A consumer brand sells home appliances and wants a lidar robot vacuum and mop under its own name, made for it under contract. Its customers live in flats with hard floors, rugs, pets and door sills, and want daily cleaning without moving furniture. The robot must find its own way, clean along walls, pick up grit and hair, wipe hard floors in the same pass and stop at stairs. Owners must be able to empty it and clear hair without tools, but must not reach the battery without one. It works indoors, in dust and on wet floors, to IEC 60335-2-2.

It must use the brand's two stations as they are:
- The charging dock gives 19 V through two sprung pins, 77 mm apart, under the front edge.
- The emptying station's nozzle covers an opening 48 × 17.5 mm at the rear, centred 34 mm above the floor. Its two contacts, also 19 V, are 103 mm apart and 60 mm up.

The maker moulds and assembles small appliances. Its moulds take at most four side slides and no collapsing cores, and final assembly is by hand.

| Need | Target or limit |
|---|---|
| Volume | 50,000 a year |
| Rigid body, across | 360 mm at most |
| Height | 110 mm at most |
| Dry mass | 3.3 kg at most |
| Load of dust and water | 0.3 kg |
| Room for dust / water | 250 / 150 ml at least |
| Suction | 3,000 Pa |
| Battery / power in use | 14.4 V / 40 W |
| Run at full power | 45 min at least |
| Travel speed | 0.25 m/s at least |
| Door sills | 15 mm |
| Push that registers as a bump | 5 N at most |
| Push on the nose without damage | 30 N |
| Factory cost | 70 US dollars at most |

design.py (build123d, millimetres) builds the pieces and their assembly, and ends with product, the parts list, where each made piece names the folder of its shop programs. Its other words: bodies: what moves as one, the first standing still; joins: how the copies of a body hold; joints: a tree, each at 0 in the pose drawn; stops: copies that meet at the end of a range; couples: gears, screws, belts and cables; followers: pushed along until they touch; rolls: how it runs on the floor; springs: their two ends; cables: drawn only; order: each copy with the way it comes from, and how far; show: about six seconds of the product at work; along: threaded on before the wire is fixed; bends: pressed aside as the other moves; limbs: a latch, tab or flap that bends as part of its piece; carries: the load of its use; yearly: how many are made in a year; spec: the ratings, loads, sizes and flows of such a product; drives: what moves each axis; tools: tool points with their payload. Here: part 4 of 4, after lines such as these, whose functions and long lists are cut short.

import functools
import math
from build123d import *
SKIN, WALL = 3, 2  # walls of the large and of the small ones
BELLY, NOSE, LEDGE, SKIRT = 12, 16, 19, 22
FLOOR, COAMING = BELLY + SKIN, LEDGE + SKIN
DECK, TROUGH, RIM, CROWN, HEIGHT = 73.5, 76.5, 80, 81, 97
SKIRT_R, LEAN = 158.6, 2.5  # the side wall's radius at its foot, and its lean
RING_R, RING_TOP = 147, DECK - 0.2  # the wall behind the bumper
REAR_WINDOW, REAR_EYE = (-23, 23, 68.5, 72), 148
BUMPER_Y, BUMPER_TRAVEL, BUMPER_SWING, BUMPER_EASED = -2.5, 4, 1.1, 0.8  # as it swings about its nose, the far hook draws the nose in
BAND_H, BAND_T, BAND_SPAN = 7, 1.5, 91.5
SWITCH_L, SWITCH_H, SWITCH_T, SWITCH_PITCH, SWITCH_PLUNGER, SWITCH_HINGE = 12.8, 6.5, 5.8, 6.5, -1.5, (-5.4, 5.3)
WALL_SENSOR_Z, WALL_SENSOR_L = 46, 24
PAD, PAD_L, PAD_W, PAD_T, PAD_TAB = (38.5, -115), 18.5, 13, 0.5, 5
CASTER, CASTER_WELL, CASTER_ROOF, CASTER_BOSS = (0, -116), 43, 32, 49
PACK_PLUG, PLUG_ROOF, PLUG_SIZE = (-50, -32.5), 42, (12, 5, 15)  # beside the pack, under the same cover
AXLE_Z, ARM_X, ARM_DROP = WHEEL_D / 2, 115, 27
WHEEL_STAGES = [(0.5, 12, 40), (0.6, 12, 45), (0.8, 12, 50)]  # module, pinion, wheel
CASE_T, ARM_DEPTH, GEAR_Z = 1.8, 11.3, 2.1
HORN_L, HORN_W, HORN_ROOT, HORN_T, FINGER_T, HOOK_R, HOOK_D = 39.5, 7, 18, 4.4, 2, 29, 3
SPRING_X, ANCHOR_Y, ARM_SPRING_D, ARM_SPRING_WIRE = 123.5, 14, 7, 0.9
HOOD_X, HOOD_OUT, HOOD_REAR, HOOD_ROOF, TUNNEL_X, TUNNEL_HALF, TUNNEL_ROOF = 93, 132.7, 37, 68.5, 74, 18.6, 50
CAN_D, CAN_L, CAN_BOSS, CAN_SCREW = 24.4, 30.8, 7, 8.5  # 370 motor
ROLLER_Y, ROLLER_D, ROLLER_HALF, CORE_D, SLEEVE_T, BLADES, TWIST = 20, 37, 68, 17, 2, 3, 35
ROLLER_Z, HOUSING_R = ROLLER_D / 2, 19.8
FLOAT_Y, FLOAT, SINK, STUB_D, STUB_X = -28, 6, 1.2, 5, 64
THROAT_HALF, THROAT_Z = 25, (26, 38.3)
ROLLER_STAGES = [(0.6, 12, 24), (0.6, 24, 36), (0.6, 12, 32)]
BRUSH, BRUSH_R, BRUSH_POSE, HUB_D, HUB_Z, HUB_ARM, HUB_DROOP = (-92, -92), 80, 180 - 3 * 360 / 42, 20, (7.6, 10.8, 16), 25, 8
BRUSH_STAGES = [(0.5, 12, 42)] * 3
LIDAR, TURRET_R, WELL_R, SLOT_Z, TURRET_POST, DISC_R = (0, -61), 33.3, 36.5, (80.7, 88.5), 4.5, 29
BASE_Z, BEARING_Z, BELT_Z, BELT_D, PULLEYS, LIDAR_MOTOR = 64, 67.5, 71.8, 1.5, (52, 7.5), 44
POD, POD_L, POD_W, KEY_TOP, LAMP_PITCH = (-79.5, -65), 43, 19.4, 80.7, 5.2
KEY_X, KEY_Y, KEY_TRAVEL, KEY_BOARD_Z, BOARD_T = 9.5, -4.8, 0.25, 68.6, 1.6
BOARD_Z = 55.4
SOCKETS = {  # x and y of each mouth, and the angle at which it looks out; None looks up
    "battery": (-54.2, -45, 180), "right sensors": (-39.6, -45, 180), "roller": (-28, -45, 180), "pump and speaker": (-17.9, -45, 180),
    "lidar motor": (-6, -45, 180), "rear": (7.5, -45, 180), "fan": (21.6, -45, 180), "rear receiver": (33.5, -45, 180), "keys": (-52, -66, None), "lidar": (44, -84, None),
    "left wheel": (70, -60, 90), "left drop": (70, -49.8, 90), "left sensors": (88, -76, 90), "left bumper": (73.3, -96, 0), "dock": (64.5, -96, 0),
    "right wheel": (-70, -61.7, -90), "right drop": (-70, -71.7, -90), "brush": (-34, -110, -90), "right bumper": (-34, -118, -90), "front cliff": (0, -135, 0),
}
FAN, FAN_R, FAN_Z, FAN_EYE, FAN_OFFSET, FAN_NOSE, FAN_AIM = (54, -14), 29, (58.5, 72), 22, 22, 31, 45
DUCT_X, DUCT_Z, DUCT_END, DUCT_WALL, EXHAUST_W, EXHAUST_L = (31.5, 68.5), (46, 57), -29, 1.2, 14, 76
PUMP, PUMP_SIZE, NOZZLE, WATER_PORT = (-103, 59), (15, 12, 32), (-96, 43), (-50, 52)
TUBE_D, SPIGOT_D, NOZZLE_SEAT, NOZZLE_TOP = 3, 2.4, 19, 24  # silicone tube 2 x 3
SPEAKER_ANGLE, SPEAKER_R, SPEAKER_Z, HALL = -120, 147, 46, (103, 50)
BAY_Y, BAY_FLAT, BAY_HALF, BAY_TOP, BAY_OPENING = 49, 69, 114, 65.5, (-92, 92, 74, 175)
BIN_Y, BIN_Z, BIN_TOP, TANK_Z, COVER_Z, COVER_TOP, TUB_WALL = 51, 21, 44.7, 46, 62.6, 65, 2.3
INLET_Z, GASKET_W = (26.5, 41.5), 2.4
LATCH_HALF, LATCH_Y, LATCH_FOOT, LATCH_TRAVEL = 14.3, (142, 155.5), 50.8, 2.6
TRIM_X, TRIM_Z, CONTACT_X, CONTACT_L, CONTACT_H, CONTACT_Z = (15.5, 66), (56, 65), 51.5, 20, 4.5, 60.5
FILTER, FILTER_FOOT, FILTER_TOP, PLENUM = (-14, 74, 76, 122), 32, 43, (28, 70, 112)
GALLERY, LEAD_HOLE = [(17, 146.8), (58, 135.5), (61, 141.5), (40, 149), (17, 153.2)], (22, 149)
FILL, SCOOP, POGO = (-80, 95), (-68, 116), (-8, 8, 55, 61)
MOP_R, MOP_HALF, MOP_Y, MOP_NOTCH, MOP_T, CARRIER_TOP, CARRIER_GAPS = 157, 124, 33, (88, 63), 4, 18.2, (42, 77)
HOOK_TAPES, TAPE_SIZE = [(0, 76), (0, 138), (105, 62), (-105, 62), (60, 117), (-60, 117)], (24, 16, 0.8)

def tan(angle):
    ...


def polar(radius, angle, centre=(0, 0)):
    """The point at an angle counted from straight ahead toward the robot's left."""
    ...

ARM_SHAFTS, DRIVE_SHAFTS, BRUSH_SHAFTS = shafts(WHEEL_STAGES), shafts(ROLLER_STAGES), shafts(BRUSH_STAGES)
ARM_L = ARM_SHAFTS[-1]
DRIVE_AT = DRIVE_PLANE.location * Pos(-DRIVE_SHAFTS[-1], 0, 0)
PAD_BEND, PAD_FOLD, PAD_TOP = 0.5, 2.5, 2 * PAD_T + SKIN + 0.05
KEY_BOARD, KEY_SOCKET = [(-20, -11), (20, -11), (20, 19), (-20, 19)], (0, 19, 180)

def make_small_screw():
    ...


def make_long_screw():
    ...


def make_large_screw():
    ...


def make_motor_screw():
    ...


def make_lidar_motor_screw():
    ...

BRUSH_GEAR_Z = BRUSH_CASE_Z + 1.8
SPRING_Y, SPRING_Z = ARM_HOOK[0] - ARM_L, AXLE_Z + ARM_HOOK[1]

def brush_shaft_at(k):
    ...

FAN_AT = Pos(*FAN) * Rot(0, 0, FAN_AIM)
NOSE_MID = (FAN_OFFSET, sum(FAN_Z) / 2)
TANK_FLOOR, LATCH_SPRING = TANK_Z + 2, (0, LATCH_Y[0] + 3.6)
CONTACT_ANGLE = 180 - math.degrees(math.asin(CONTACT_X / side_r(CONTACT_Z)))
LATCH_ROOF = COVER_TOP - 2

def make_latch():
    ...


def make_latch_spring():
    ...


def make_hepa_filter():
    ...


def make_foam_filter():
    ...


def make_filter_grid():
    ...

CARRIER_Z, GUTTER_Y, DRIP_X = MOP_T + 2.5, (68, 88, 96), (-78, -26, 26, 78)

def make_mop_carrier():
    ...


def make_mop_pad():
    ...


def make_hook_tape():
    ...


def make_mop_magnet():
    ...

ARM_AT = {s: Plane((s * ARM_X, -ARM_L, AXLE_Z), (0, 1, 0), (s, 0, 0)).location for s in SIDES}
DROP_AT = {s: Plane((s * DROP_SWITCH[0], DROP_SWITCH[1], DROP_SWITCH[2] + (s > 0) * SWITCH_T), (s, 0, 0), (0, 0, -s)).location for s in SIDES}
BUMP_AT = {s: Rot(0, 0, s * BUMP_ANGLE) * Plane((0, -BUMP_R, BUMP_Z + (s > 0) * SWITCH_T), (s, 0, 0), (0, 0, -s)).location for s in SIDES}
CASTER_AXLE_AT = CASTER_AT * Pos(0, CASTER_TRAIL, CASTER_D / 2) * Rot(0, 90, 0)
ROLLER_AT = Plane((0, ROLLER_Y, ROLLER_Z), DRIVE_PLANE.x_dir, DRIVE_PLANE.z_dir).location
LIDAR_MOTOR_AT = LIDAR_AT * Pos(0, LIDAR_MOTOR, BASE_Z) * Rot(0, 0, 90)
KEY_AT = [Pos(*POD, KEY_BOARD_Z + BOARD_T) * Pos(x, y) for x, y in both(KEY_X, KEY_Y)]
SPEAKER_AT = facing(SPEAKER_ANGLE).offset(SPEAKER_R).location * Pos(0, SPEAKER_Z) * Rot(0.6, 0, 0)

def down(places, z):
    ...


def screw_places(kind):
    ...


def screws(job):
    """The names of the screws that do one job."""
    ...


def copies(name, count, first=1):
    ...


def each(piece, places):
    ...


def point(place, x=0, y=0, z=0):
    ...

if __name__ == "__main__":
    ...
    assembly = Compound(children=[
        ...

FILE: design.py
        Pos() * make_latch(),  # Latch-1
        Pos(*LATCH_SPRING, TANK_FLOOR) * make_latch_spring(),  # Latch spring-1
        Pos() * make_hepa_filter(),  # HEPA filter-1
        Pos(0, 0, FILTER_FOOT + 1.5) * make_foam_filter(),  # Foam filter-1
        Pos() * make_filter_grid(),  # Filter grid-1
        Pos() * make_mop_carrier(),  # Mop carrier-1
        *each(make_hook_tape(), down(HOOK_TAPES, MOP_T + 0.5)),  # Hook tape
        Pos() * make_mop_pad(),  # Mop pad-1
        Pos(*HALL, CARRIER_Z) * make_mop_magnet(),  # Mop magnet-1
        *each(make_small_screw(), screw_places("Small screw")),  # Small screw
        *each(make_long_screw(), screw_places("Long screw")),  # Long screw
        *each(make_large_screw(), screw_places("Large screw")),  # Large screw
        *each(make_motor_screw(), screw_places("Motor screw")),  # Motor screw
        *each(make_lidar_motor_screw(), screw_places("Lidar motor screw")),  # Lidar motor screw
    ])


# The product

BLACK, GLOSS, SMOKE, WHITE, GREY = "#1c1c1e plastic", "#111113 plastic", "#2c2d30 plastic", "white plastic", "grey plastic"
POM, NYLON = "acetal (POM)", "PA6"
X, Y, Z, NX, NY, NZ = [1, 0, 0], [0, 1, 0], [0, 0, 1], [-1, 0, 0], [0, -1, 0], [0, 0, -1]
HANDS = [("left", 1, 1), ("right", -1, 2)]  # name, side, number of its copies


def made(material, finish, *names, **more):
    return {name: {"folder": name.lower().replace(" ", "_"), "material": material, "finish": finish, **more} for name in names}


def bought(what, material, finish, grams, **more):
    return {"bought": what, "material": material, "finish": finish, "grams": grams, **more}


def motor(name, what, grams, shaft, thread, pitch, apart):
    threads = [{"male": False, "d": thread, "pitch": pitch, "from": [0, y, 0], "to": [0, y, -3]} for y in (apart, -apart)]
    return {name: bought(what, "steel", "zinc steel", grams, threads=threads), f"{name} shaft": bought(what, "steel", "steel", shaft)}


def bearing(name, size):
    return {f"{name} bearing {part} ring": {"bought": f"BEARING {size}"} for part in ("inner", "outer")}


def hinge(name, carrier, at, axis, **more):
    return {"name": name, "type": "hinge", "on": carrier, "moves": name, "at": list(at), "axis": list(axis), **more}


def slide(name, carrier, at, axis, travel, **more):
    return {"name": name, "type": "slide", "on": carrier, "moves": name, "at": list(at), "axis": list(axis), "range": [0, travel], **more}


def train(joints, gears, stages):
    """The couples of a gear train, both lists from the motor to the output."""
    return [{"follows": joints[k], "drive": joints[k + 1], "ratio": -stages[k][2] / stages[k][1], "between": gears[k : k + 2]} for k in range(len(stages))][::-1]


def put(names, way=None, travel=30, **more):
    return {"put": [names] if isinstance(names, str) else names, **({"from": list(way), "travel": travel} if way else {}), **more}


def group(name, *steps):
    return {"group": name, "steps": list(steps)}


def wheel_module(hand, s, n):
    out, inward, Hand = [s, 0, 0], [-s, 0, 0], hand.title()
    return [
        group(f"{hand} wheel", put(f"Wheel-{n}"), put(f"Tyre-{n}", out)),
        group(
            f"{hand} arm",
            put(f"{Hand} wheel arm-1"),
            put([f"Wheel bearing outer ring-{n}", f"Wheel bearing inner ring-{n}"], inward, 10),
            put([f"Wheel motor-{n}", f"Wheel motor shaft-{n}"], inward, 45),
            put(screws(f"{hand} motor"), out, 20),
            put(f"Motor pinion-{n}", out, 20),
            put(copies("Gear pin", 2, 2 * n - 1), out, 20),
            put([f"First wheel gear-{n}", f"Wheel output gear-{n}"], out),
            put(f"Second wheel gear-{n}", out, 20),
            put(f"Arm lid-{n}", out, 10),
            put(screws(f"{hand} lid"), out, 15),
            put(f"@{hand} wheel", inward),
            put(screws(f"{hand} wheel"), inward, 20),
        ),
        group(
            f"{hand} module",
            put(f"{Hand} wheel hood-1"),
            put([f"Drop switch-{n}", f"Drop switch lever-{n}"], Z, 15),
            put(f"@{hand} arm", NZ, 60),
            put(f"{Hand} wheel plate-1", NZ, 25),
            put(screws(f"{hand} plate"), NZ, 20),
            put(f"Arm spring-{n}", Z, 20),
        ),
    ]


BRISTLES = copies("Right bristle row", BLADES) + copies("Left bristle row", BLADES)
TUFTS, FILMS, TAPES = copies("Side brush tuft", 3), copies("Lead film", 2), copies("Hook tape", len(HOOK_TAPES))
BRISTLE_LEAD = round(ROLLER_HALF * 360 / TWIST)
LEVER_13 = "snap-action switch D2F size with hinged lever, 0.1 A 30 V, solder pins"
TACT = "tactile switch 6 x 6 x 5, surface mount, 1.6 N"
BLOWER = "brushless fan motor with centrifugal impeller, casing and driver, 58 mm, 14.4 V 25 W, 3000 Pa, 26000 rpm"

PIECES = {
    **made("ABS", BLACK, "Bumper strip", "Battery cover", "Wheel"),
    **made(POM, BLACK, "Arm lid", "Roller gear case", "Roller gear lid", "Brush gear case", "Brush gear lid"),
    **made("ABS", BLACK, "Roller core", "Roller guard", "Suction duct", "Exhaust duct", "Mop carrier"),
    **made("ABS", GLOSS, "Power key", "Home key", "Left contact trim", "Right contact trim"),
    **made(POM, GLOSS, "Latch"),
    **made("PC-ABS", BLACK, "Left wheel plate", "Right wheel plate", "Pivot cap"),
    **made("PC-ABS", BLACK, "Chassis", "Upper shell", "Top plate", "Bumper", "Turret cap", "Lidar base", "Lidar rotor", "Lidar head"),
    **made("PA6-GF30", BLACK, "Roller housing", "Left wheel arm", "Right wheel arm", "Left wheel hood", "Right wheel hood"),  # glass keeps the springs' pull from bending them in time
    **made("PC", GLOSS, "Front window", "Side window", "Rear window", "Key pod", "Turret disc"),
    **made("PC", SMOKE, "Dust bin", "Water tank", "Tank cover", "Lead film"),
    **made("TPE", "#808084 rubber", "Filter grid"),
    **made(POM, WHITE, "Motor pinion", "Second wheel gear", "Roller pinion", "Roller gear", "Brush gear", "Lidar pulley", "Roller end cap"),
    **made(NYLON, "#e6dfc8 plastic", "First wheel gear", "Wheel output gear", "Roller idler", "Roller drive gear", "Brush output gear"),
    **made(NYLON, GLOSS, "Caster swivel", "Caster roller"),
    **made(NYLON, BLACK, "Side brush hub"),
    **made("TPE", "#202022 rubber", "Tyre"),
    **made("rubber EPDM", "#232325 rubber", "Bumper band", "Guard lip", "Right roller blades", "Left roller blades", "Port flap", "Inlet flap"),
    **made("silicone", "#3a3a3d rubber", "Fill plug", "Water socket", "Throat seal"),
    **made("foam", "dark grey foam", "Battery foam", "Fan gasket", "Exhaust foam", "Inlet gasket", "Outlet gasket", "Bin gasket", "Foam filter"),
    **made("fabric", "light grey fabric", "Mop pad"),
    **made("brass C260", "nickel", "Charging pad", set=True),
    **made("brass C260", "nickel", "Rear contact"),
    **made("stainless spring steel 301", "stainless steel", "Bumper leaf spring", flexible=True),
    **made("stainless steel 304", "stainless steel", "Arm spring", "Latch spring"),
    **made("cold-heading steel C10C", "zinc steel", "Caster stem"),
    **made("FR4", "green", "Main board", "Key board"),
    **motor("Wheel motor", "brushed DC motor 370, 12 V 3 W, 6000 rpm, stall 0.018 N m 1.2 A, knurled shaft, with Hall encoder", 62, 0.22, 2.5, 0.45, CAN_SCREW),
    **motor("Brush motor", "brushed DC motor 370, 12 V 4 W, 8500 rpm, stall 0.018 N m 1.5 A, knurled shaft", 54, 0.22, 2.5, 0.45, CAN_SCREW),
    **motor("Roller motor", "brushed DC motor RS-385, 12 V 10 W, 9500 rpm, stall 0.05 N m 4.3 A, knurled shaft", 75, 0.48, 2.5, 0.45, 8),
    **motor("Lidar motor", "brushed DC motor RF-300, 5 V, 4200 rpm, stall 0.0027 N m 0.27 A, knurled shaft", 21.6, 0.26, 2, 0.4, CAN_SCREW),
    **bearing("Wheel", 688),
    **bearing("Roller", 695),
    **bearing("Lidar", 6804),
    "Fan": bought(BLOWER, "PBT", BLACK, 75),
    "Fan impeller": bought(BLOWER, "PBT", WHITE, 10),
    "Fan grommet": bought("rubber grommet for a 4.4 hole, with a steel spacer sleeve", "rubber", "black rubber", 0.2),
    "Battery": bought("lithium-ion pack of four 18650 cells, 14.4 V 2600 mAh, with protection board, thermistor and plug", "lithium cells", "blue plastic", 195),
    "Battery plug": bought("snap-in panel connector, 5 pins at 2 mm, two for each pole, 2 A a pin", "pa6", WHITE, 0.8),
    "Range finder": bought("laser triangulation range finder module with pick-up coil and optical data link, 5 V 1 W", "PC", GLOSS, 26),
    "Lidar link": bought("inductive power and optical data link module with light barrier, 5 V", "FR4", "green", 9),
    "Lidar belt": bought("round drive belt 1.5 mm, endless, 182 long, 55 Shore A", "rubber NBR", "black rubber", 0.4, flexible=True),  # stretched by 6%
    "Water pump": bought("micro diaphragm pump 5 V 1 W, 30 ml/min", "ABS", WHITE, 22),
    "Tank valve": bought("tank valve with a silicone slit that opens under suction, 4 mm spigot", "ABS", WHITE, 0.6),
    "Hose coupler": bought("straight hose coupler for tube of 2 mm bore", "PP", WHITE, 0.05),
    "Spring contacts": bought("snap-in spring-pin connector, 3 pins, 2 A", "PBT", "gold", 1.2),
    "Contact plate": bought("target plate for a spring-pin connector, 3 pads", "FR4", "gold", 0.3),
    "Cliff sensor": bought("infrared cliff sensor module 3.3 V", "PC", GLOSS, 2.5),
    "Rear receiver": bought("infrared receiver module 38 kHz, 3.3 V", "PC", GLOSS, 1),
    "Wall sensor": bought("infrared wall sensor module 3.3 V", "PC", GLOSS, 2.5),
    "Hall switch": bought("Hall switch module 3.3 V", "FR4", "green", 0.5),
    "Speaker": bought("voice speaker, 28 mm, 8 ohm, 1 W", "steel", "zinc steel", 5.5),
    "Key switch": bought(TACT, "pa6", "black plastic", 0.25),
    "Key switch button": bought(TACT, "pom", GREY, 0.03),
    "Bumper switch": bought(LEVER_13, "pbt", "black plastic", 0.5),
    "Bumper switch lever": bought(LEVER_13, "stainless steel 301", "stainless steel", 0.1),
    "Drop switch": bought(LEVER_13, "pbt", "black plastic", 0.5),
    "Drop switch lever": bought(LEVER_13, "stainless steel 301", "stainless steel", 0.1),
    "HEPA filter": bought("pleated HEPA filter 88 x 46 x 7.5", "paper", "white", 10),
    "Hook tape": bought("self-adhesive hook tape, 24 x 16", "nylon", "black fabric", 0.2),
    "Side brush tuft": bought("tuft of nylon bristles with its anchor wire", "nylon", "#4a4a4d plastic", 0.5, flexible=True),
    "Right bristle row": bought("nylon bristle strip with a T foot, 8 high", "nylon", "#303033 plastic", 1),
    "Left bristle row": bought("nylon bristle strip with a T foot, 8 high", "nylon", "#303033 plastic", 1),
    "Mop magnet": {"bought": "MAGNET 6x3"},
    "Gear pin": {"bought": "ISO2338 2x14"},
    "Long gear pin": {"bought": "ISO2338 2x16"},
    "Caster axle": bought("grooved pin ISO 8740, 2.5 x 24, stainless", "stainless steel 304", "stainless steel", 0.9),
    "Small screw": {"bought": "TAPPING 2.2x6.5"},
    "Long screw": {"bought": "TAPPING 2.2x9.5"},
    "Large screw": {"bought": "TAPPING 2.9x9.5"},
    "Motor screw": {"bought": "ISO7045 M2.5x5"},  # all screws in motors have a dry nylon patch, which locks them
    "Lidar motor screw": {"bought": "ISO7045 M2x4"},
}

BODIES = {
    "frame": ["Chassis-1"],
    "bumper": ["Bumper-1", "Front window-1", "Side window-1", "Bumper band-1", "Bumper strip-1", *screws("strip")],
    "caster": ["Caster swivel-1", "Caster axle-1"],
    "caster roller": ["Caster roller-1"],
    "roller housing": ["Roller housing-1", "Roller gear case-1", "Roller gear lid-1", "Roller motor-1", "Roller end cap-1", "Roller bearing inner ring-1", "Roller guard-1", "Guard lip-1", "Gear pin-5", "Long gear pin-1", *screws("roller case"), *screws("roller lid"), *screws("roller motor")],
    "roller": ["Roller core-1", "Roller drive gear-1", "Right roller blades-1", "Left roller blades-1", "Roller bearing outer ring-1", *BRISTLES],
    "roller gear": ["Roller gear-1"],
    "roller idler": ["Roller idler-1"],
    "roller motor": ["Roller motor shaft-1", "Roller pinion-1"],
    "side brush": ["Brush output gear-1", "Side brush hub-1", *TUFTS],
    "brush gear 2": ["Brush gear-2"],
    "brush gear 1": ["Brush gear-1"],
    "brush motor": ["Brush motor shaft-1", "Motor pinion-3"],
    "lidar": ["Lidar rotor-1", "Lidar head-1", "Range finder-1", "Lidar bearing outer ring-1", *screws("head")],
    "lidar motor": ["Lidar motor shaft-1", "Lidar pulley-1"],
    "fan": ["Fan impeller-1"],
    "power key": ["Power key-1", "Key switch button-1"],
    "home key": ["Home key-1", "Key switch button-2"],
    "container": ["Dust bin-1", "Bin gasket-1", "Port flap-1", "Inlet flap-1", "Inlet gasket-1", "Outlet gasket-1", "Water tank-1", "Tank cover-1", "Fill plug-1", "Tank valve-1", "Contact plate-1", "Left contact trim-1", "Right contact trim-1", "Rear contact-1", "Rear contact-2", "Latch spring-1", "HEPA filter-1", "Foam filter-1", "Filter grid-1", "Mop carrier-1", "Mop pad-1", "Mop magnet-1", *FILMS, *TAPES],
    "latch": ["Latch-1"],
}
JOINTS = [
    {"name": "bumper", "type": "turn-slide", "on": "frame", "moves": "bumper", "at": [0, -RING_R + 2, DECK], "axis": Y, "about": Z, "range": {"slide": [0, BUMPER_TRAVEL], "turn": [-BUMPER_SWING, BUMPER_SWING]}, "after": {"bumper.slide": BUMPER_EASED}},
    hinge("caster", "frame", (*CASTER, CASTER_ROOF), Z),  # stem, bores and thrust face get silicone grease, which the bore's four flutes store
    hinge("caster roller", "caster", point(CASTER_AXLE_AT), X),
    hinge("roller housing", "frame", (0, FLOAT_Y, ROLLER_Z), X, range=[-SINK, FLOAT], lifted=True),  # the roller lies on the floor, 1 mm above its lower stop
    *[hinge(name, "roller housing", point(DRIVE_AT, x), X) for name, x in zip(("roller", "roller gear", "roller idler", "roller motor"), DRIVE_SHAFTS[::-1])],  # it sweeps rearward, up the guard's lip
    *[hinge(name, "frame", (*brush_shaft_at(3 - k), BRUSH_GEAR_Z), Z) for k, name in enumerate(("side brush", "brush gear 2", "brush gear 1", "brush motor"))],
    hinge("lidar", "frame", (*LIDAR, BELT_Z), Z),
    hinge("lidar motor", "frame", point(LIDAR_MOTOR_AT, z=BELT_Z - BASE_Z), Z),
    hinge("fan", "frame", (*FAN, FAN_Z[1]), NZ),
    slide("power key", "frame", point(KEY_AT[0]), NZ, KEY_TRAVEL),
    slide("home key", "frame", point(KEY_AT[1]), NZ, KEY_TRAVEL),
    slide("container", "frame", (0, 100, BIN_Z), Y, 130, comes_out=True, after={"latch": LATCH_TRAVEL}, holds_by=["Latch-1", "Upper shell-1"]),
    slide("latch", "container", (0, LATCH_Y[0], COVER_Z), NZ, LATCH_TRAVEL + 0.2),
]
COUPLES = [
    *train(["roller motor", "roller idler", "roller gear", "roller"], ["Roller pinion-1", "Roller idler-1", "Roller gear-1", "Roller drive gear-1"], ROLLER_STAGES),
    *train(["brush motor", "brush gear 1", "brush gear 2", "side brush"], ["Motor pinion-3", "Brush gear-1", "Brush gear-2", "Brush output gear-1"], BRUSH_STAGES),
    {"follows": "lidar motor", "drive": "lidar", "between": ["Lidar pulley-1", "Lidar rotor-1"], "belt": "Lidar belt-1"},
]
JOINS = [
    *[[piece, "Chassis-1", "press"] for piece in ("Water socket-1", "Throat seal-1", "Hall switch-1", "Hose coupler-2", *copies("Bumper switch", 2))],
    *[[piece, "Chassis-1", "snap"] for piece in ("Spring contacts-1", "Battery plug-1", "Caster stem-1")],
    *[[piece, "Chassis-1", "stake"] for piece in copies("Charging pad", 2)],
    *[[piece, "Chassis-1", "glue"] for piece in (*copies("Cliff sensor", 3), "Wall sensor-1", "Water pump-1", "Speaker-1", "Exhaust foam-1")],  # each stands in its own seat; a dot of hot melt keeps it from rattling
    *[[piece, "Bumper-1", "glue"] for piece in ("Front window-1", "Side window-1", "Bumper band-1")],
    *[[piece, "Dust bin-1", "glue"] for piece in ("Port flap-1", "Inlet flap-1", "Inlet gasket-1", "Bin gasket-1")],  # the flaps along their upper edges only
    *[[piece, "Water tank-1", "glue"] for piece in ("Outlet gasket-1", "Contact plate-1", "Left contact trim-1", "Right contact trim-1", "Tank valve-1")],
    *[[piece, "Tank cover-1", "glue"] for piece in FILMS],
    ["Filter grid-1", "Water tank-1", "press"], ["Hose coupler-1", "Water socket-1", "press"],
    *[[piece, "Key board-1", "solder"] for piece in copies("Key switch", 2)],
    *[[piece, "Side brush hub-1", "press"] for piece in TUFTS],
    ["Side brush hub-1", "Brush output gear-1", "snap"],
    *[[piece, piece.split()[0] + " roller blades-1", "press"] for piece in BRISTLES],
    *[[piece, "Roller core-1", "press"] for piece in ("Right roller blades-1", "Left roller blades-1", "Roller bearing outer ring-1")],
    *[[piece, "Roller gear case-1", "press"] for piece in ("Gear pin-5", "Long gear pin-1")],
    *[[piece, "Brush gear case-1", "press"] for piece in copies("Gear pin", 2, 6)],
    ["Rear window-1", "Upper shell-1", "glue"], ["Rear receiver-1", "Upper shell-1", "glue"], ["Turret disc-1", "Turret cap-1", "glue"], ["Battery foam-1", "Battery cover-1", "glue"],
    ["Power key-1", "Key switch button-1", "press"], ["Home key-1", "Key switch button-2", "press"],
    ["Caster axle-1", "Caster swivel-1", "press"],
    ["Roller guard-1", "Roller housing-1", "snap"], ["Guard lip-1", "Roller guard-1", "glue"],
    ["Roller bearing inner ring-1", "Roller end cap-1", "press"], ["Roller pinion-1", "Roller motor shaft-1", "press"], ["Motor pinion-3", "Brush motor shaft-1", "press"],
    ["Lidar bearing inner ring-1", "Lidar base-1", "press"], ["Lidar bearing outer ring-1", "Lidar rotor-1", "press"], ["Range finder-1", "Lidar rotor-1", "press"],
    ["Lidar link-1", "Lidar base-1", "glue"], ["Lidar pulley-1", "Lidar motor shaft-1", "press"],
    ["Fan gasket-1", "Suction duct-1", "glue"], ["Exhaust duct-1", "Fan-1", "glue"],
    ["Tank cover-1", "Water tank-1", "weld"],  # ultrasonic, along the bead round the water
    ["Water tank-1", "Dust bin-1", "snap"], ["Fill plug-1", "Tank cover-1", "press"],
    ["Rear contact-1", "Left contact trim-1", "glue"], ["Rear contact-2", "Right contact trim-1", "glue"],
    ["Mop carrier-1", "Dust bin-1", "snap"], ["Mop magnet-1", "Mop carrier-1", "glue"],
    *[[piece, "Mop carrier-1", "glue"] for piece in TAPES],
    *[["Mop pad-1", piece, "snap"] for piece in TAPES],  # hook and loop: it peels off for washing
]
STOPS = [
    *[{"joint": "bumper.slide", "at": at, "between": ["Bumper-1", "Chassis-1"]} for at in (0, BUMPER_TRAVEL)],
    {"joint": "roller housing", "at": -SINK, "between": ["Roller housing-1", "Chassis-1"]},
    {"joint": "roller housing", "at": FLOAT, "between": ["Roller housing-1", "Upper shell-1"]},
    {"joint": "latch", "at": 0, "between": ["Latch-1", "Tank cover-1"]},
    {"joint": "latch", "at": LATCH_TRAVEL + 0.2, "between": ["Latch-1", "Water tank-1"]},
]
FOLLOWERS = []
SPRINGS = [{"copy": "Latch spring-1", "from": ["container", [*LATCH_SPRING, TANK_FLOOR]], "to": ["latch", [*LATCH_SPRING, LATCH_ROOF]]}]
DRIVES = [
    {"joint": "roller", "by": ["Roller motor-1", "Roller motor shaft-1"], "rated": 0.05, "peak": 0.2, "speed": 6600},
    {"joint": "side brush", "by": ["Brush motor-1", "Brush motor shaft-1"], "rated": 0.03, "peak": 0.2, "speed": 1020},
    {"joint": "lidar", "by": ["Lidar motor-1", "Lidar motor shaft-1"], "rated": 0.004, "peak": 0.015, "speed": 1800},
    {"joint": "fan", "by": ["Fan-1", "Fan impeller-1"], "rated": 0.007, "peak": 0.015, "speed": 156000},
]
for hand, s, n in HANDS:
    arm, hood = f"{hand.title()} wheel arm-1", f"{hand.title()} wheel hood-1"
    turning = [f"{hand} {name}" for name in ("motor", "gear 1", "gear 2", "wheel")]
    gears = [f"{name}-{n}" for name in ("Motor pinion", "First wheel gear", "Second wheel gear", "Wheel output gear")]
    pins = copies("Gear pin", 2, 2 * n - 1)
    BODIES |= {
        f"{hand} arm": [arm, f"Arm lid-{n}", f"Wheel motor-{n}", f"Wheel bearing outer ring-{n}", *pins, *screws(f"{hand} lid"), *screws(f"{hand} motor")],
        turning[3]: [f"Wheel-{n}", f"Tyre-{n}", gears[3], f"Wheel bearing inner ring-{n}", *screws(f"{hand} wheel")],
        turning[2]: [gears[2]],
        turning[1]: [gears[1]],
        turning[0]: [f"Wheel motor shaft-{n}", gears[0]],
        f"{hand} drop switch": [f"Drop switch lever-{n}"],
        f"{hand} bumper switch": [f"Bumper switch lever-{n}"],
    }
    JOINTS += [
        hinge(f"{hand} arm", "frame", point(ARM_AT[s]), NX, range=[0, ARM_DROP], lifted=True),  # the sleeve turns in its cradles on silicone grease
        *[hinge(name, f"{hand} arm", point(ARM_AT[s], x), X) for name, x in zip(turning[::-1], ARM_SHAFTS[::-1])],
        hinge(f"{hand} drop switch", "frame", point(DROP_AT[s], *SWITCH_HINGE, SWITCH_T / 2), [0, 0, s], range=[0, 12.4]),
        hinge(f"{hand} bumper switch", "frame", point(BUMP_AT[s], *SWITCH_HINGE, SWITCH_T / 2), [0, 0, s], range=[0, 12.4]),
    ]
    COUPLES += train(turning, gears, WHEEL_STAGES)
    JOINS += [[a, b, "press"] for a, b in ((gears[0], f"Wheel motor shaft-{n}"), (pins[0], arm), (pins[1], arm), (f"Wheel bearing inner ring-{n}", gears[3]))]
    JOINS += [[f"Tyre-{n}", f"Wheel-{n}", "overmould"], [f"Wheel bearing outer ring-{n}", arm, "press"], [f"Drop switch-{n}", hood, "press"]]
    STOPS += [{"joint": f"{hand} arm", "at": at, "between": [arm, hood]} for at in (0, ARM_DROP)]
    FOLLOWERS += [{"joint": f"{hand} drop switch", "between": [f"Drop switch lever-{n}", arm], "toward": -1}, {"joint": f"{hand} bumper switch", "between": [f"Bumper switch lever-{n}", "Bumper-1"], "toward": -1}]
    SPRINGS += [{"copy": f"Arm spring-{n}", "from": [f"{hand} arm", [s * SPRING_X, SPRING_Y + HOOK_D / 2, SPRING_Z]], "to": ["frame", [s * SPRING_X, ANCHOR_Y - HOOK_D / 2, SPRING_Z]]}]
    DRIVES += [{"joint": turning[3], "by": [f"Wheel motor-{n}", f"Wheel motor shaft-{n}"], "rated": 0.15, "peak": 0.6, "speed": 510}]

ORDER = [
    put("Chassis-1"),
    put(copies("Charging pad", 2), NZ, 15),
    put([*copies("Cliff sensor", 3), "Water pump-1", "Hall switch-1", "Exhaust foam-1", "Battery plug-1", "Hose coupler-2"], Z, 70),
    put(["Wall sensor-1", "Speaker-1"], Z, 50),
    group("caster", put("Caster swivel-1"), put("Caster stem-1", NZ, 55), put("Caster roller-1", NZ), put("Caster axle-1", X, 35)),
    put("@caster", NZ, 50),
    group(
        "roller unit",
        put("Roller housing-1"),
        put("Roller gear case-1", NX),
        put(screws("roller case"), NX, 20),
        put(["Roller motor-1", "Roller motor shaft-1"], X, 15),
        put(screws("roller motor"), NX, 20),
        put(["Gear pin-5", "Long gear pin-1", "Roller pinion-1", "Roller drive gear-1"], NX, 20),
        put("Roller gear-1", NX, 20),
        put("Roller idler-1", NX, 20),
        put("Roller gear lid-1", NX, 10),
        put(screws("roller lid"), NX, 15),
    ),
    put("@roller unit", Z, 80),
    put(copies("Pivot cap", 2), Z, 20),
    put(screws("pivots"), NZ, 25),
    put(["Throat seal-1", "Water socket-1", "Spring contacts-1"], Y, 20),
    put("Hose coupler-1", NY, 10),
    group("brush motor", put("Brush gear lid-1"), put(["Brush motor-1", "Brush motor shaft-1"], Z, 15), put(screws("brush motor"), NZ, 15), put("Motor pinion-3", NZ, 15)),
    put("Brush gear case-1", Z, 60),
    put([*copies("Gear pin", 2, 6), "Brush output gear-1"], Z, 40),
    put("Brush gear-2", Z, 20),
    put("Brush gear-1", Z, 20),
    put("@brush motor", Z, 50),
    put(screws("brush case"), Z, 20),
    *[put([f"Bumper switch-{n}", f"Bumper switch lever-{n}"], Z, 20) for n in (1, 2)],
    put("Bumper leaf spring-1", Z, 40),
    put(screws("leaf"), Z, 20),
    put("Suction duct-1", Z, 35),
    put("Fan gasket-1", Z, 20),
    group("fan", put(["Fan-1", "Fan impeller-1"]), put(copies("Fan grommet", 2), Z, 10), put("Exhaust duct-1", [1, 1, 0], 10)),
    put("@fan", Z),
    put(screws("fan"), Z, 20),
    put("Main board-1", Z),
    put(screws("board"), Z, 20),
    group("bumper", put("Bumper-1"), put("Front window-1", NY, 10), put("Side window-1", NX, 10), put("Bumper band-1", NY, 40)),
    put("@bumper", Z, 60),
    put("Bumper strip-1", NZ, 20),
    put(screws("strip"), NZ, 20),
    group("lidar head", put("Lidar rotor-1"), put("Range finder-1", Z, 10), put("Lidar head-1", Z, 20), put(screws("head"), NZ, 15), put(["Lidar bearing outer ring-1", "Lidar bearing inner ring-1"], NZ, 12)),
    group(
        "lidar",
        put("Lidar base-1"),
        put("Lidar link-1", NZ, 15),
        put(["Lidar motor-1", "Lidar motor shaft-1"], NZ, 15),
        put(screws("lidar motor"), Z, 10),
        put("Lidar pulley-1", Z, 10),
        put("@lidar head", Z, 15),
        put("Lidar belt-1", in_place="wound"),  # stretched over the head into both grooves
        put("Turret cap-1", Z),
        put(screws("turret"), NZ, 15),
        put("Turret disc-1", Z, 10),
    ),
    group("key board", put("Key board-1"), *[put([f"Key switch-{n}", f"Key switch button-{n}"], Z, 10) for n in (1, 2)]),
    group(
        "top",
        put("Upper shell-1"),
        put("Rear window-1", Y, 10),
        put("Rear receiver-1", NZ, 10),
        put("@key board", NZ, 15),
        put(screws("key board"), NZ, 15),
        put("Key pod-1", Z, 10),
        put(["Power key-1", "Home key-1"], Z, 10),
        put("Top plate-1", Z, 15),
        put(screws("plate"), NZ, 15),
        put("@lidar", NZ, 40),
        put(screws("lidar"), NZ, 15),
    ),
    group(
        "tank",
        put("Water tank-1"),
        put(["Tank valve-1", "Contact plate-1", "Outlet gasket-1"], NY, 15),
        put(["Left contact trim-1", "Right contact trim-1"], Y, 10),
        *[put(f"Rear contact-{n}", (*polar(1, s * CONTACT_ANGLE), 0), 10) for hand, s, n in HANDS],
        put("Latch spring-1", Z, 20),
        put("Latch-1", Z, 20),
        put("Tank cover-1", Z, 10),
        put(["Fill plug-1", *FILMS], Z, 10),
        *[put(piece, NZ, 15) for piece in ("HEPA filter-1", "Foam filter-1", "Filter grid-1")],
    ),
    group("container", put("Dust bin-1"), put("Port flap-1", Y, 15), put("Inlet flap-1", Y, 10), put("Inlet gasket-1", NY, 10), put("Bin gasket-1", Z, 10), put("@tank", Z, 20)),
    put("@container", Y, 130),  # in use it goes in last, and its latch ducks under the shell
    put("@top", Z, 70),
    put(screws("shell"), NZ, 65),
    *[step for hand in HANDS for step in (*wheel_module(*hand), put(f"@{hand[0]} module", NZ, 70))],
    put(screws("modules"), NZ, 25),
    put("Battery-1", NZ, 45),
    group("battery cover", put("Battery cover-1"), put("Battery foam-1", Z, 10)),
    put("@battery cover", NZ, 15),
    put(screws("battery"), NZ, 15),
    group("roller", put("Roller core-1"), put("Right roller blades-1", NX, 80), put("Left roller blades-1", X, 80), *[put(row, X if "Left" in row else NX, 75, lead=BRISTLE_LEAD if "Left" in row else -BRISTLE_LEAD, at=point(ROLLER_AT)) for row in BRISTLES], put(["Roller bearing outer ring-1", "Roller bearing inner ring-1"], X, 10), put("Roller end cap-1", X, 10)),
    put("@roller", path=[[6.5, 0, 0], [0, 0, -45]]),
    group("guard", put("Roller guard-1"), put("Guard lip-1", NZ, 10)),
    put("@guard", NZ, 25),
    group("side brush", put("Side brush hub-1"), *[put(tuft, (*polar(1, BRUSH_POSE + 90 + k * 120), -tan(HUB_DROOP)), 10) for k, tuft in enumerate(TUFTS)]),
    put("@side brush", NZ, 15),
    group("mop", put("Mop carrier-1"), put("Mop magnet-1", Z, 10), put(TAPES, NZ, 10), put("Mop pad-1", NZ, 10)),
    put("@mop", NZ, 20),
]

RED_WIRE, BLACK_WIRE, WHITE_WIRE, TUBE = "red rubber", "black rubber", "white rubber", "#d8dcdc rubber"
PLUG_Z, OVER_HOODS = BOARD_Z + BOARD_T + 2, DECK - 1.6


def cable(d, finish, *corners, body="frame", end=None, bend=3.8):
    """A cable along a line of corners, each rounded to so many diameters; its last point may lie on another body."""
    points, radius = [Vector(corner) for corner in corners], bend * d
    ways = [(b - a).normalized() for a, b in zip(points, points[1:])]
    marks = [(points[0], ways[0])]
    for corner, u, v in zip(points[1:], ways, ways[1:]):
        angle = u.get_angle(v)
        back, apex = radius * tan(angle / 2), radius / math.cos(math.radians(angle / 2)) - radius
        marks += [(corner - u * back, u), *[(corner + (v - u).normalized() * apex, (u + v).normalized())] * (angle > 40), (corner + v * back, v)]
    marks.append((points[-1], ways[-1]))
    through = [[body, [round(v, 2) for v in at], [round(v, 3) for v in way]] for (at, way), (before, _) in zip(marks, [(Vector(), 0), *marks]) if (at - before).length > 0.5]
    through[-1][0] = end or body
    return {"d": d, "finish": finish, "through": through}

def ribbon(d, *corners, **more):
    points = [Vector(corner) for corner in corners]
    ways = [(b - a).normalized() for a, b in zip(points, points[1:])]
    side = Vector(1, 0, 0) if abs(ways[0].Z) > 0.9 else ways[0].cross(Vector(0, 0, 1)).normalized()
    sides = [side]
    for u, v in zip(ways, ways[1:]):
        lean = side.dot(v) / (1 + u.dot(v))
        sides.append(side - u * lean)
        side -= (u + v) * lean
    return [cable(d, colour, *[at + across * 0.55 * k * d for at, across in zip(points, [*sides, side])], **more) for k, colour in ((1, RED_WIRE), (-1, BLACK_WIRE))]


def plug(name, along=0, out=6):
    """Where a lead leaves a socket of the main board, and its first corner."""
    x, y, angle = SOCKETS[name]
    if angle is None:
        return (x, y, PLUG_Z + 2), (x, y, PLUG_Z + 2 + out)
    at = (x + along, y) if angle % 180 == 0 else (x, y + along)
    return (*polar(-0.9, angle, at), PLUG_Z), (*polar(out, angle, at), PLUG_Z)


def switch_pin(place, k):
    """The tip of a switch's outer (k = 1) or middle pin."""
    return point(place, -2.54 - 2.54 * k, -5, SWITCH_T / 2)


# The leads. Rails: the pack gives 14.4 V through a 4 A fuse and a main switch, which the power key turns on and the
# controller holds; 2.8 A in use. Two TPS54202 make 5 V, 1 A, and 3.3 V, 0.7 A, from the pack or the dock, so that a flat robot wakes on its dock.
# The dock's 19 V comes in on the two pads or the two rear contacts, each behind its own diode; a BQ24650 charges with 0.59 A up to 16.76 V.
#   wheel motors and encoders   14.4 V, DRV8870 limited to 1 A    "left wheel", "right wheel"
#   roller motor                14.4 V, DRV8870 limited to 2.5 A  "roller"
#   side brush motor            14.4 V, DRV8870 limited to 0.53 A "brush"
#   fan                         14.4 V, 1.7 A, its own driver     "fan"
#   pump, speaker               5 V, MOSFET; PAM8302              "pump and speaker"
#   lidar motor, range finder   5 V, each switched; serial line   "lidar motor", "lidar"
#   cliff, wall and mop sensors 3.3 V, the controller's inputs    "left sensors", "right sensors", "front cliff"
#   drop and bumper switches    the controller's inputs           "left drop", "right drop", "left bumper", "right bumper"
#   keys, lamps, rear receiver  3.3 V, the controller's pins      "keys", "rear receiver"
#   rear contacts, container    19 V in; the controller's input   "rear"
# A dropped wheel or a cliff makes the controller cut all drivers; the power key makes it open the main switch.
# The leads to the top lie in loops, so that they are plugged in with the top held 120 clear; those of a wheel module let it be drawn out.
CABLES = [
    *[cable(1.5, colour, *plug("battery", 2.5 * k, PACK_PLUG[1] - SOCKETS["battery"][1]), (PACK_PLUG[0] - 1 + 2.5 * k, PACK_PLUG[1], PLUG_ROOF + WALL + 1)) for k, colour in ((1, RED_WIRE), (0, WHITE_WIRE), (-1, BLACK_WIRE))],
    *ribbon(1.3, (*PACK_PLUG, PLUG_ROOF - PLUG_SIZE[2]), (*PACK_PLUG, 16.6), (-36, -34.6, 16.6), (-26, -38.6, 16.6), (-6, -38.6, 16.6), (4, -42.2, 16.6)),  # long enough to take the pack out before it is unplugged
    *ribbon(1.2, *plug("fan", out=9), (29.5, -29.5, 61)),
    *ribbon(1, *plug("keys", out=6), (-66, -81, 65), (-70, -100, 64), (-84, -98, 64), (-102, -84, 64), (-102, -52, 64), (POD[0], -33, 71.6), (POD[0], POD[1] + KEY_SOCKET[1] - 0.9, 71.6)),
    *ribbon(1, *plug("lidar", out=6), (102, -82, 66), (100, -93, 66), (56, -92, 66), (40, -91, 62.9), (20, -84, 62.9), (10, -83, 63.1)),
    *ribbon(1, *plug("front cliff", out=5), (0, -140, 48), (0, -130, 48), (0, -130, 37.5), (0, -143, 37.5), (0, -144, 31.2)),
    *ribbon(1, *plug("left sensors", -1), (107, -70, 66), (108, -48, OVER_HOODS), (110, -35, OVER_HOODS), (139.8, -34.9, OVER_HOODS), (139.8, -34.9, 31.2)),
    *ribbon(1, *plug("left sensors", 2), (104, -68, 66), (105, -48, OVER_HOODS), (106, 43, OVER_HOODS), (106, 43, 35), (105, 48, FLOOR + 2.5)),
    *ribbon(1, *plug("right sensors", -2, 13), (-88, -32, OVER_HOODS), (-135.6, -33, OVER_HOODS), (-135.6, -34, 43), (-139.6, -35, 31.2)),
    *ribbon(1, *plug("right sensors", 2, 16), (-88, -29, OVER_HOODS), (-140.5, -29, OVER_HOODS), (-140.5, -29, WALL_SENSOR_Z + 8)),
    *ribbon(1.2, *plug("rear", out=8), (14, -27, 53), (14, -4, 53), (0, 22, 58), (0, BAY_Y - 6, 58)),
    *ribbon(1, *plug("rear receiver", out=5), (33.5, -40, 42), (27, -12, 42), (13, -2, 58), (13, 30, OVER_HOODS), (13, 130, OVER_HOODS), (5, 138, 71), (5, REAR_EYE - 3, 71)),
    cable(1.2, RED_WIRE, *plug("roller", -1, 14), (-23, -20, 61), (-23, -8.6, 61), point(DRIVE_AT, -9.2, 0, -40.3), end="roller housing"),
    cable(1.2, BLACK_WIRE, *plug("roller", 1, 10), (-22, -18, 50), (-22, 1.7, 45.7), point(DRIVE_AT, 9.2, 0, -40.3), end="roller housing"),
    cable(1, RED_WIRE, *plug("brush", 0.75), (-43.4, -104, 68.2), (-43.4, BRUSH[1] - 1.2, 68.2)),
    cable(1, BLACK_WIRE, *plug("brush", -0.75, 8), (-50, -107, 68.2), (-59.6, -101, 68.2), (-59.6, BRUSH[1] - 1.2, 68.2)),
    cable(1.2, RED_WIRE, *plug("dock", -1, 5), (63.5, -101, 44), (PAD[0] + 7, -106, 44), (PAD[0] + 7, PAD[1], 36), (PAD[0] + 7, PAD[1], NOSE - PAD_T + PAD_TOP)),
    cable(1.2, BLACK_WIRE, *plug("dock", 1, 7), (65.5, -103, 47), (-20, -103, 47), (7 - PAD[0], PAD[1], 44), (7 - PAD[0], PAD[1], NOSE - PAD_T + PAD_TOP)),
    cable(TUBE_D, TUBE, (WATER_PORT[0], BIN_Y + 10, WATER_PORT[1]), (WATER_PORT[0], BIN_Y + 15, WATER_PORT[1]), (WATER_PORT[0], BIN_Y + 30, TANK_FLOOR + 1.6), body="container"),
    cable(TUBE_D, TUBE, (WATER_PORT[0], BAY_Y - 16.9, WATER_PORT[1]), (WATER_PORT[0], 20, WATER_PORT[1]), (-74, 20, 58), (PUMP[0] + 4, PUMP[1], 67), (PUMP[0] + 4, PUMP[1], FLOOR + PUMP_SIZE[2] + 5)),
    cable(TUBE_D, TUBE, (PUMP[0] - 4, PUMP[1], FLOOR + PUMP_SIZE[2] + 5), (PUMP[0] - 4, PUMP[1], 69), (*NOZZLE, 69), (*NOZZLE, NOZZLE_TOP + 5.5), bend=3.2),
]
for k, colour in ((1, RED_WIRE), (-1, BLACK_WIRE)):
    x = SOCKETS["pump and speaker"][0] + 0.75 * k
    CABLES += [
        cable(1, colour, *plug("lidar motor", 0.75 * k, 12.5), (0.75 * k - 6, -32.5, 29 - k), (-14, -23, 29 - k), (-52, -23, 29 - k), (-52, -10, 29 - k), (0, -17 - 8.1 * k, 29 - k), (0, -17 - 8.1 * k, 49.2)),
        cable(1, colour, plug("pump and speaker", 1.5 + 0.75 * k)[0], (x + 1.5, 34 + 0.75 * k, PLUG_Z), (-68, 34 + 0.75 * k, PLUG_Z + 3), (-82, 41 + k, 48), (-87, 56 + k, 36), (PUMP[0] + PUMP_SIZE[0] / 2, 56 + k, 36)),
        cable(1, colour, plug("pump and speaker", 0.75 * k - 1.5)[0], (x - 1.5, -20, PLUG_Z + 4), (x - 1.5, 37 + 0.75 * k, 66), (-85, 39 + 0.75 * k, OVER_HOODS), (-113 + 0.75 * k, 39 + 0.75 * k, OVER_HOODS), (-113.5 + 0.75 * k, 68 + k, 62), point(SPEAKER_AT, -2 * k, 4, -5)),
        cable(1, colour, *plug("left bumper", -0.75 * k, 6), (82, -104 - k, 64.9), switch_pin(BUMP_AT[1], k)),
        cable(1, colour, *plug("right bumper", 0.75 * k), (-60, -122 + 0.75 * k, 62), (-82, -107 + k, 64.9), switch_pin(BUMP_AT[-1], -k)),
        cable(0.9, colour, (k * 40.8, 145.6, CONTACT_Z), (k * 32, 146, 54), (k * LEAD_HOLE[0], LEAD_HOLE[1] + 0.9, 55), (k * LEAD_HOLE[0], LEAD_HOLE[1] + 0.9, 64.5), (k * 4.15, BIN_Y - 1, 64.5), (k * 4.15, BIN_Y - 1, POGO[3]), body="container"),
    ]
    for hand, s, n in HANDS:
        x, y, z = switch_pin(DROP_AT[s], k)
        side, rise, over = s * (88 - k), y + 2 - 2 * k, HOOD_ROOF + CASE_T + 0.55
        CABLES += [cable(1, colour, *plug(f"{hand} drop", -0.75 * k * s, 12), (side, -42, 62), (side, -32, 62), (side, -32, 36), (side, rise, 36), (side, rise, over), (x, y, over), (x, y, z))]
for hand, s, n in HANDS:
    CABLES += ribbon(1.2, *plug(f"{hand} wheel", out=3), (s * 106, -64, PLUG_Z), (s * 106, -ARM_L + 2, PLUG_Z), (s * 80, -ARM_L, PLUG_Z - 1), (s * 80.5, -ARM_L, 50), point(ARM_AT[s], 0, s * 10.5, -CAN_L - 2.2), end=f"{hand} arm")

FLOWS = [  # from the roller's mouth to the bin's flap, and from the filter to the exhaust duct's end
    {"of": "air", "bar": 0.03, "in": [0, ROLLER_Y + HOUSING_R, sum(THROAT_Z) / 2], "out": [0, BIN_Y + 1, sum(THROAT_Z) / 2], "bore": 10},
    {"of": "air", "bar": 0.03, "in": [sum(DUCT_X) / 2, FILTER[2], sum(DUCT_Z) / 2], "out": point(FAN_AT, FAN_NOSE + EXHAUST_L - 10, *NOSE_MID), "bore": 5},
]

product = {
    "name": "Lidar robot vacuum and mop",
    "yearly": 50000,
    "pieces": PIECES,
    "bodies": BODIES,
    "joins": JOINS,
    "joints": JOINTS,
    "stops": STOPS,
    "couples": COUPLES,
    "followers": FOLLOWERS,
    "springs": SPRINGS,
    "bends": [["Bumper leaf spring-1", "Bumper-1"]],
    "limbs": [{"name": "inlet flap", "of": "Inlet flap-1", "box": [[-30, BIN_Z, -1], [30, INLET_Z[1] + 0.5, 1.5]], "at": [0, BIN_Y + TUB_WALL + 0.35, INLET_Z[1] + 0.5], "axis": X, "range": [0, 50]}],  # the air opens it
    "drives": DRIVES,
    "tools": [{"on": "Water tank-1", "at": [0, 97, TANK_Z], "payload_kg": 0.3}],  # water and dust
    "rolls": {"along": NY, "wheels": [["left wheel", "Tyre-1"], ["right wheel", "Tyre-2"], ["caster roller", "Caster roller-1"]]},
    "cables": CABLES,
    "order": ORDER,
    "show": [
        {"move": {"power key": KEY_TRAVEL}, "seconds": 0.3},
        {"move": {"power key": 0, "lidar": 360, "fan": 1440, "inlet flap": 50}, "seconds": 0.7},
        {"move": {"roll": 300, "lidar": 1800, "side brush": 1080, "roller": 2880, "fan": 7200}, "seconds": 2.5, "steady": True},
        {"move": {"bumper.slide": BUMPER_TRAVEL, "lidar": 1980, "side brush": 1200, "roller": 3240, "fan": 7920}, "seconds": 0.3, "steady": True},
        {"move": {"bumper.slide": 0, "roll": 200, "lidar": 2520, "side brush": 1440, "roller": 4320, "fan": 10080}, "seconds": 1, "steady": True},
        {"move": {"latch": LATCH_TRAVEL, "inlet flap": 0}, "seconds": 0.3},
        {"move": {"container": 110}, "seconds": 1},
    ],
    "carries": [{"on": ["Water tank-1"], "newtons": 3}],
    "spec": {"size": [320, 320, HEIGHT], "grams": 2900, "volts": 14.4, "watts": 40, "flows": FLOWS, "loads": [{"on": "Bumper-1", "newtons": 30, "way": Y, "at": [0, -SKIRT_R, SKIRT + BAND_H + 3]}]},
}
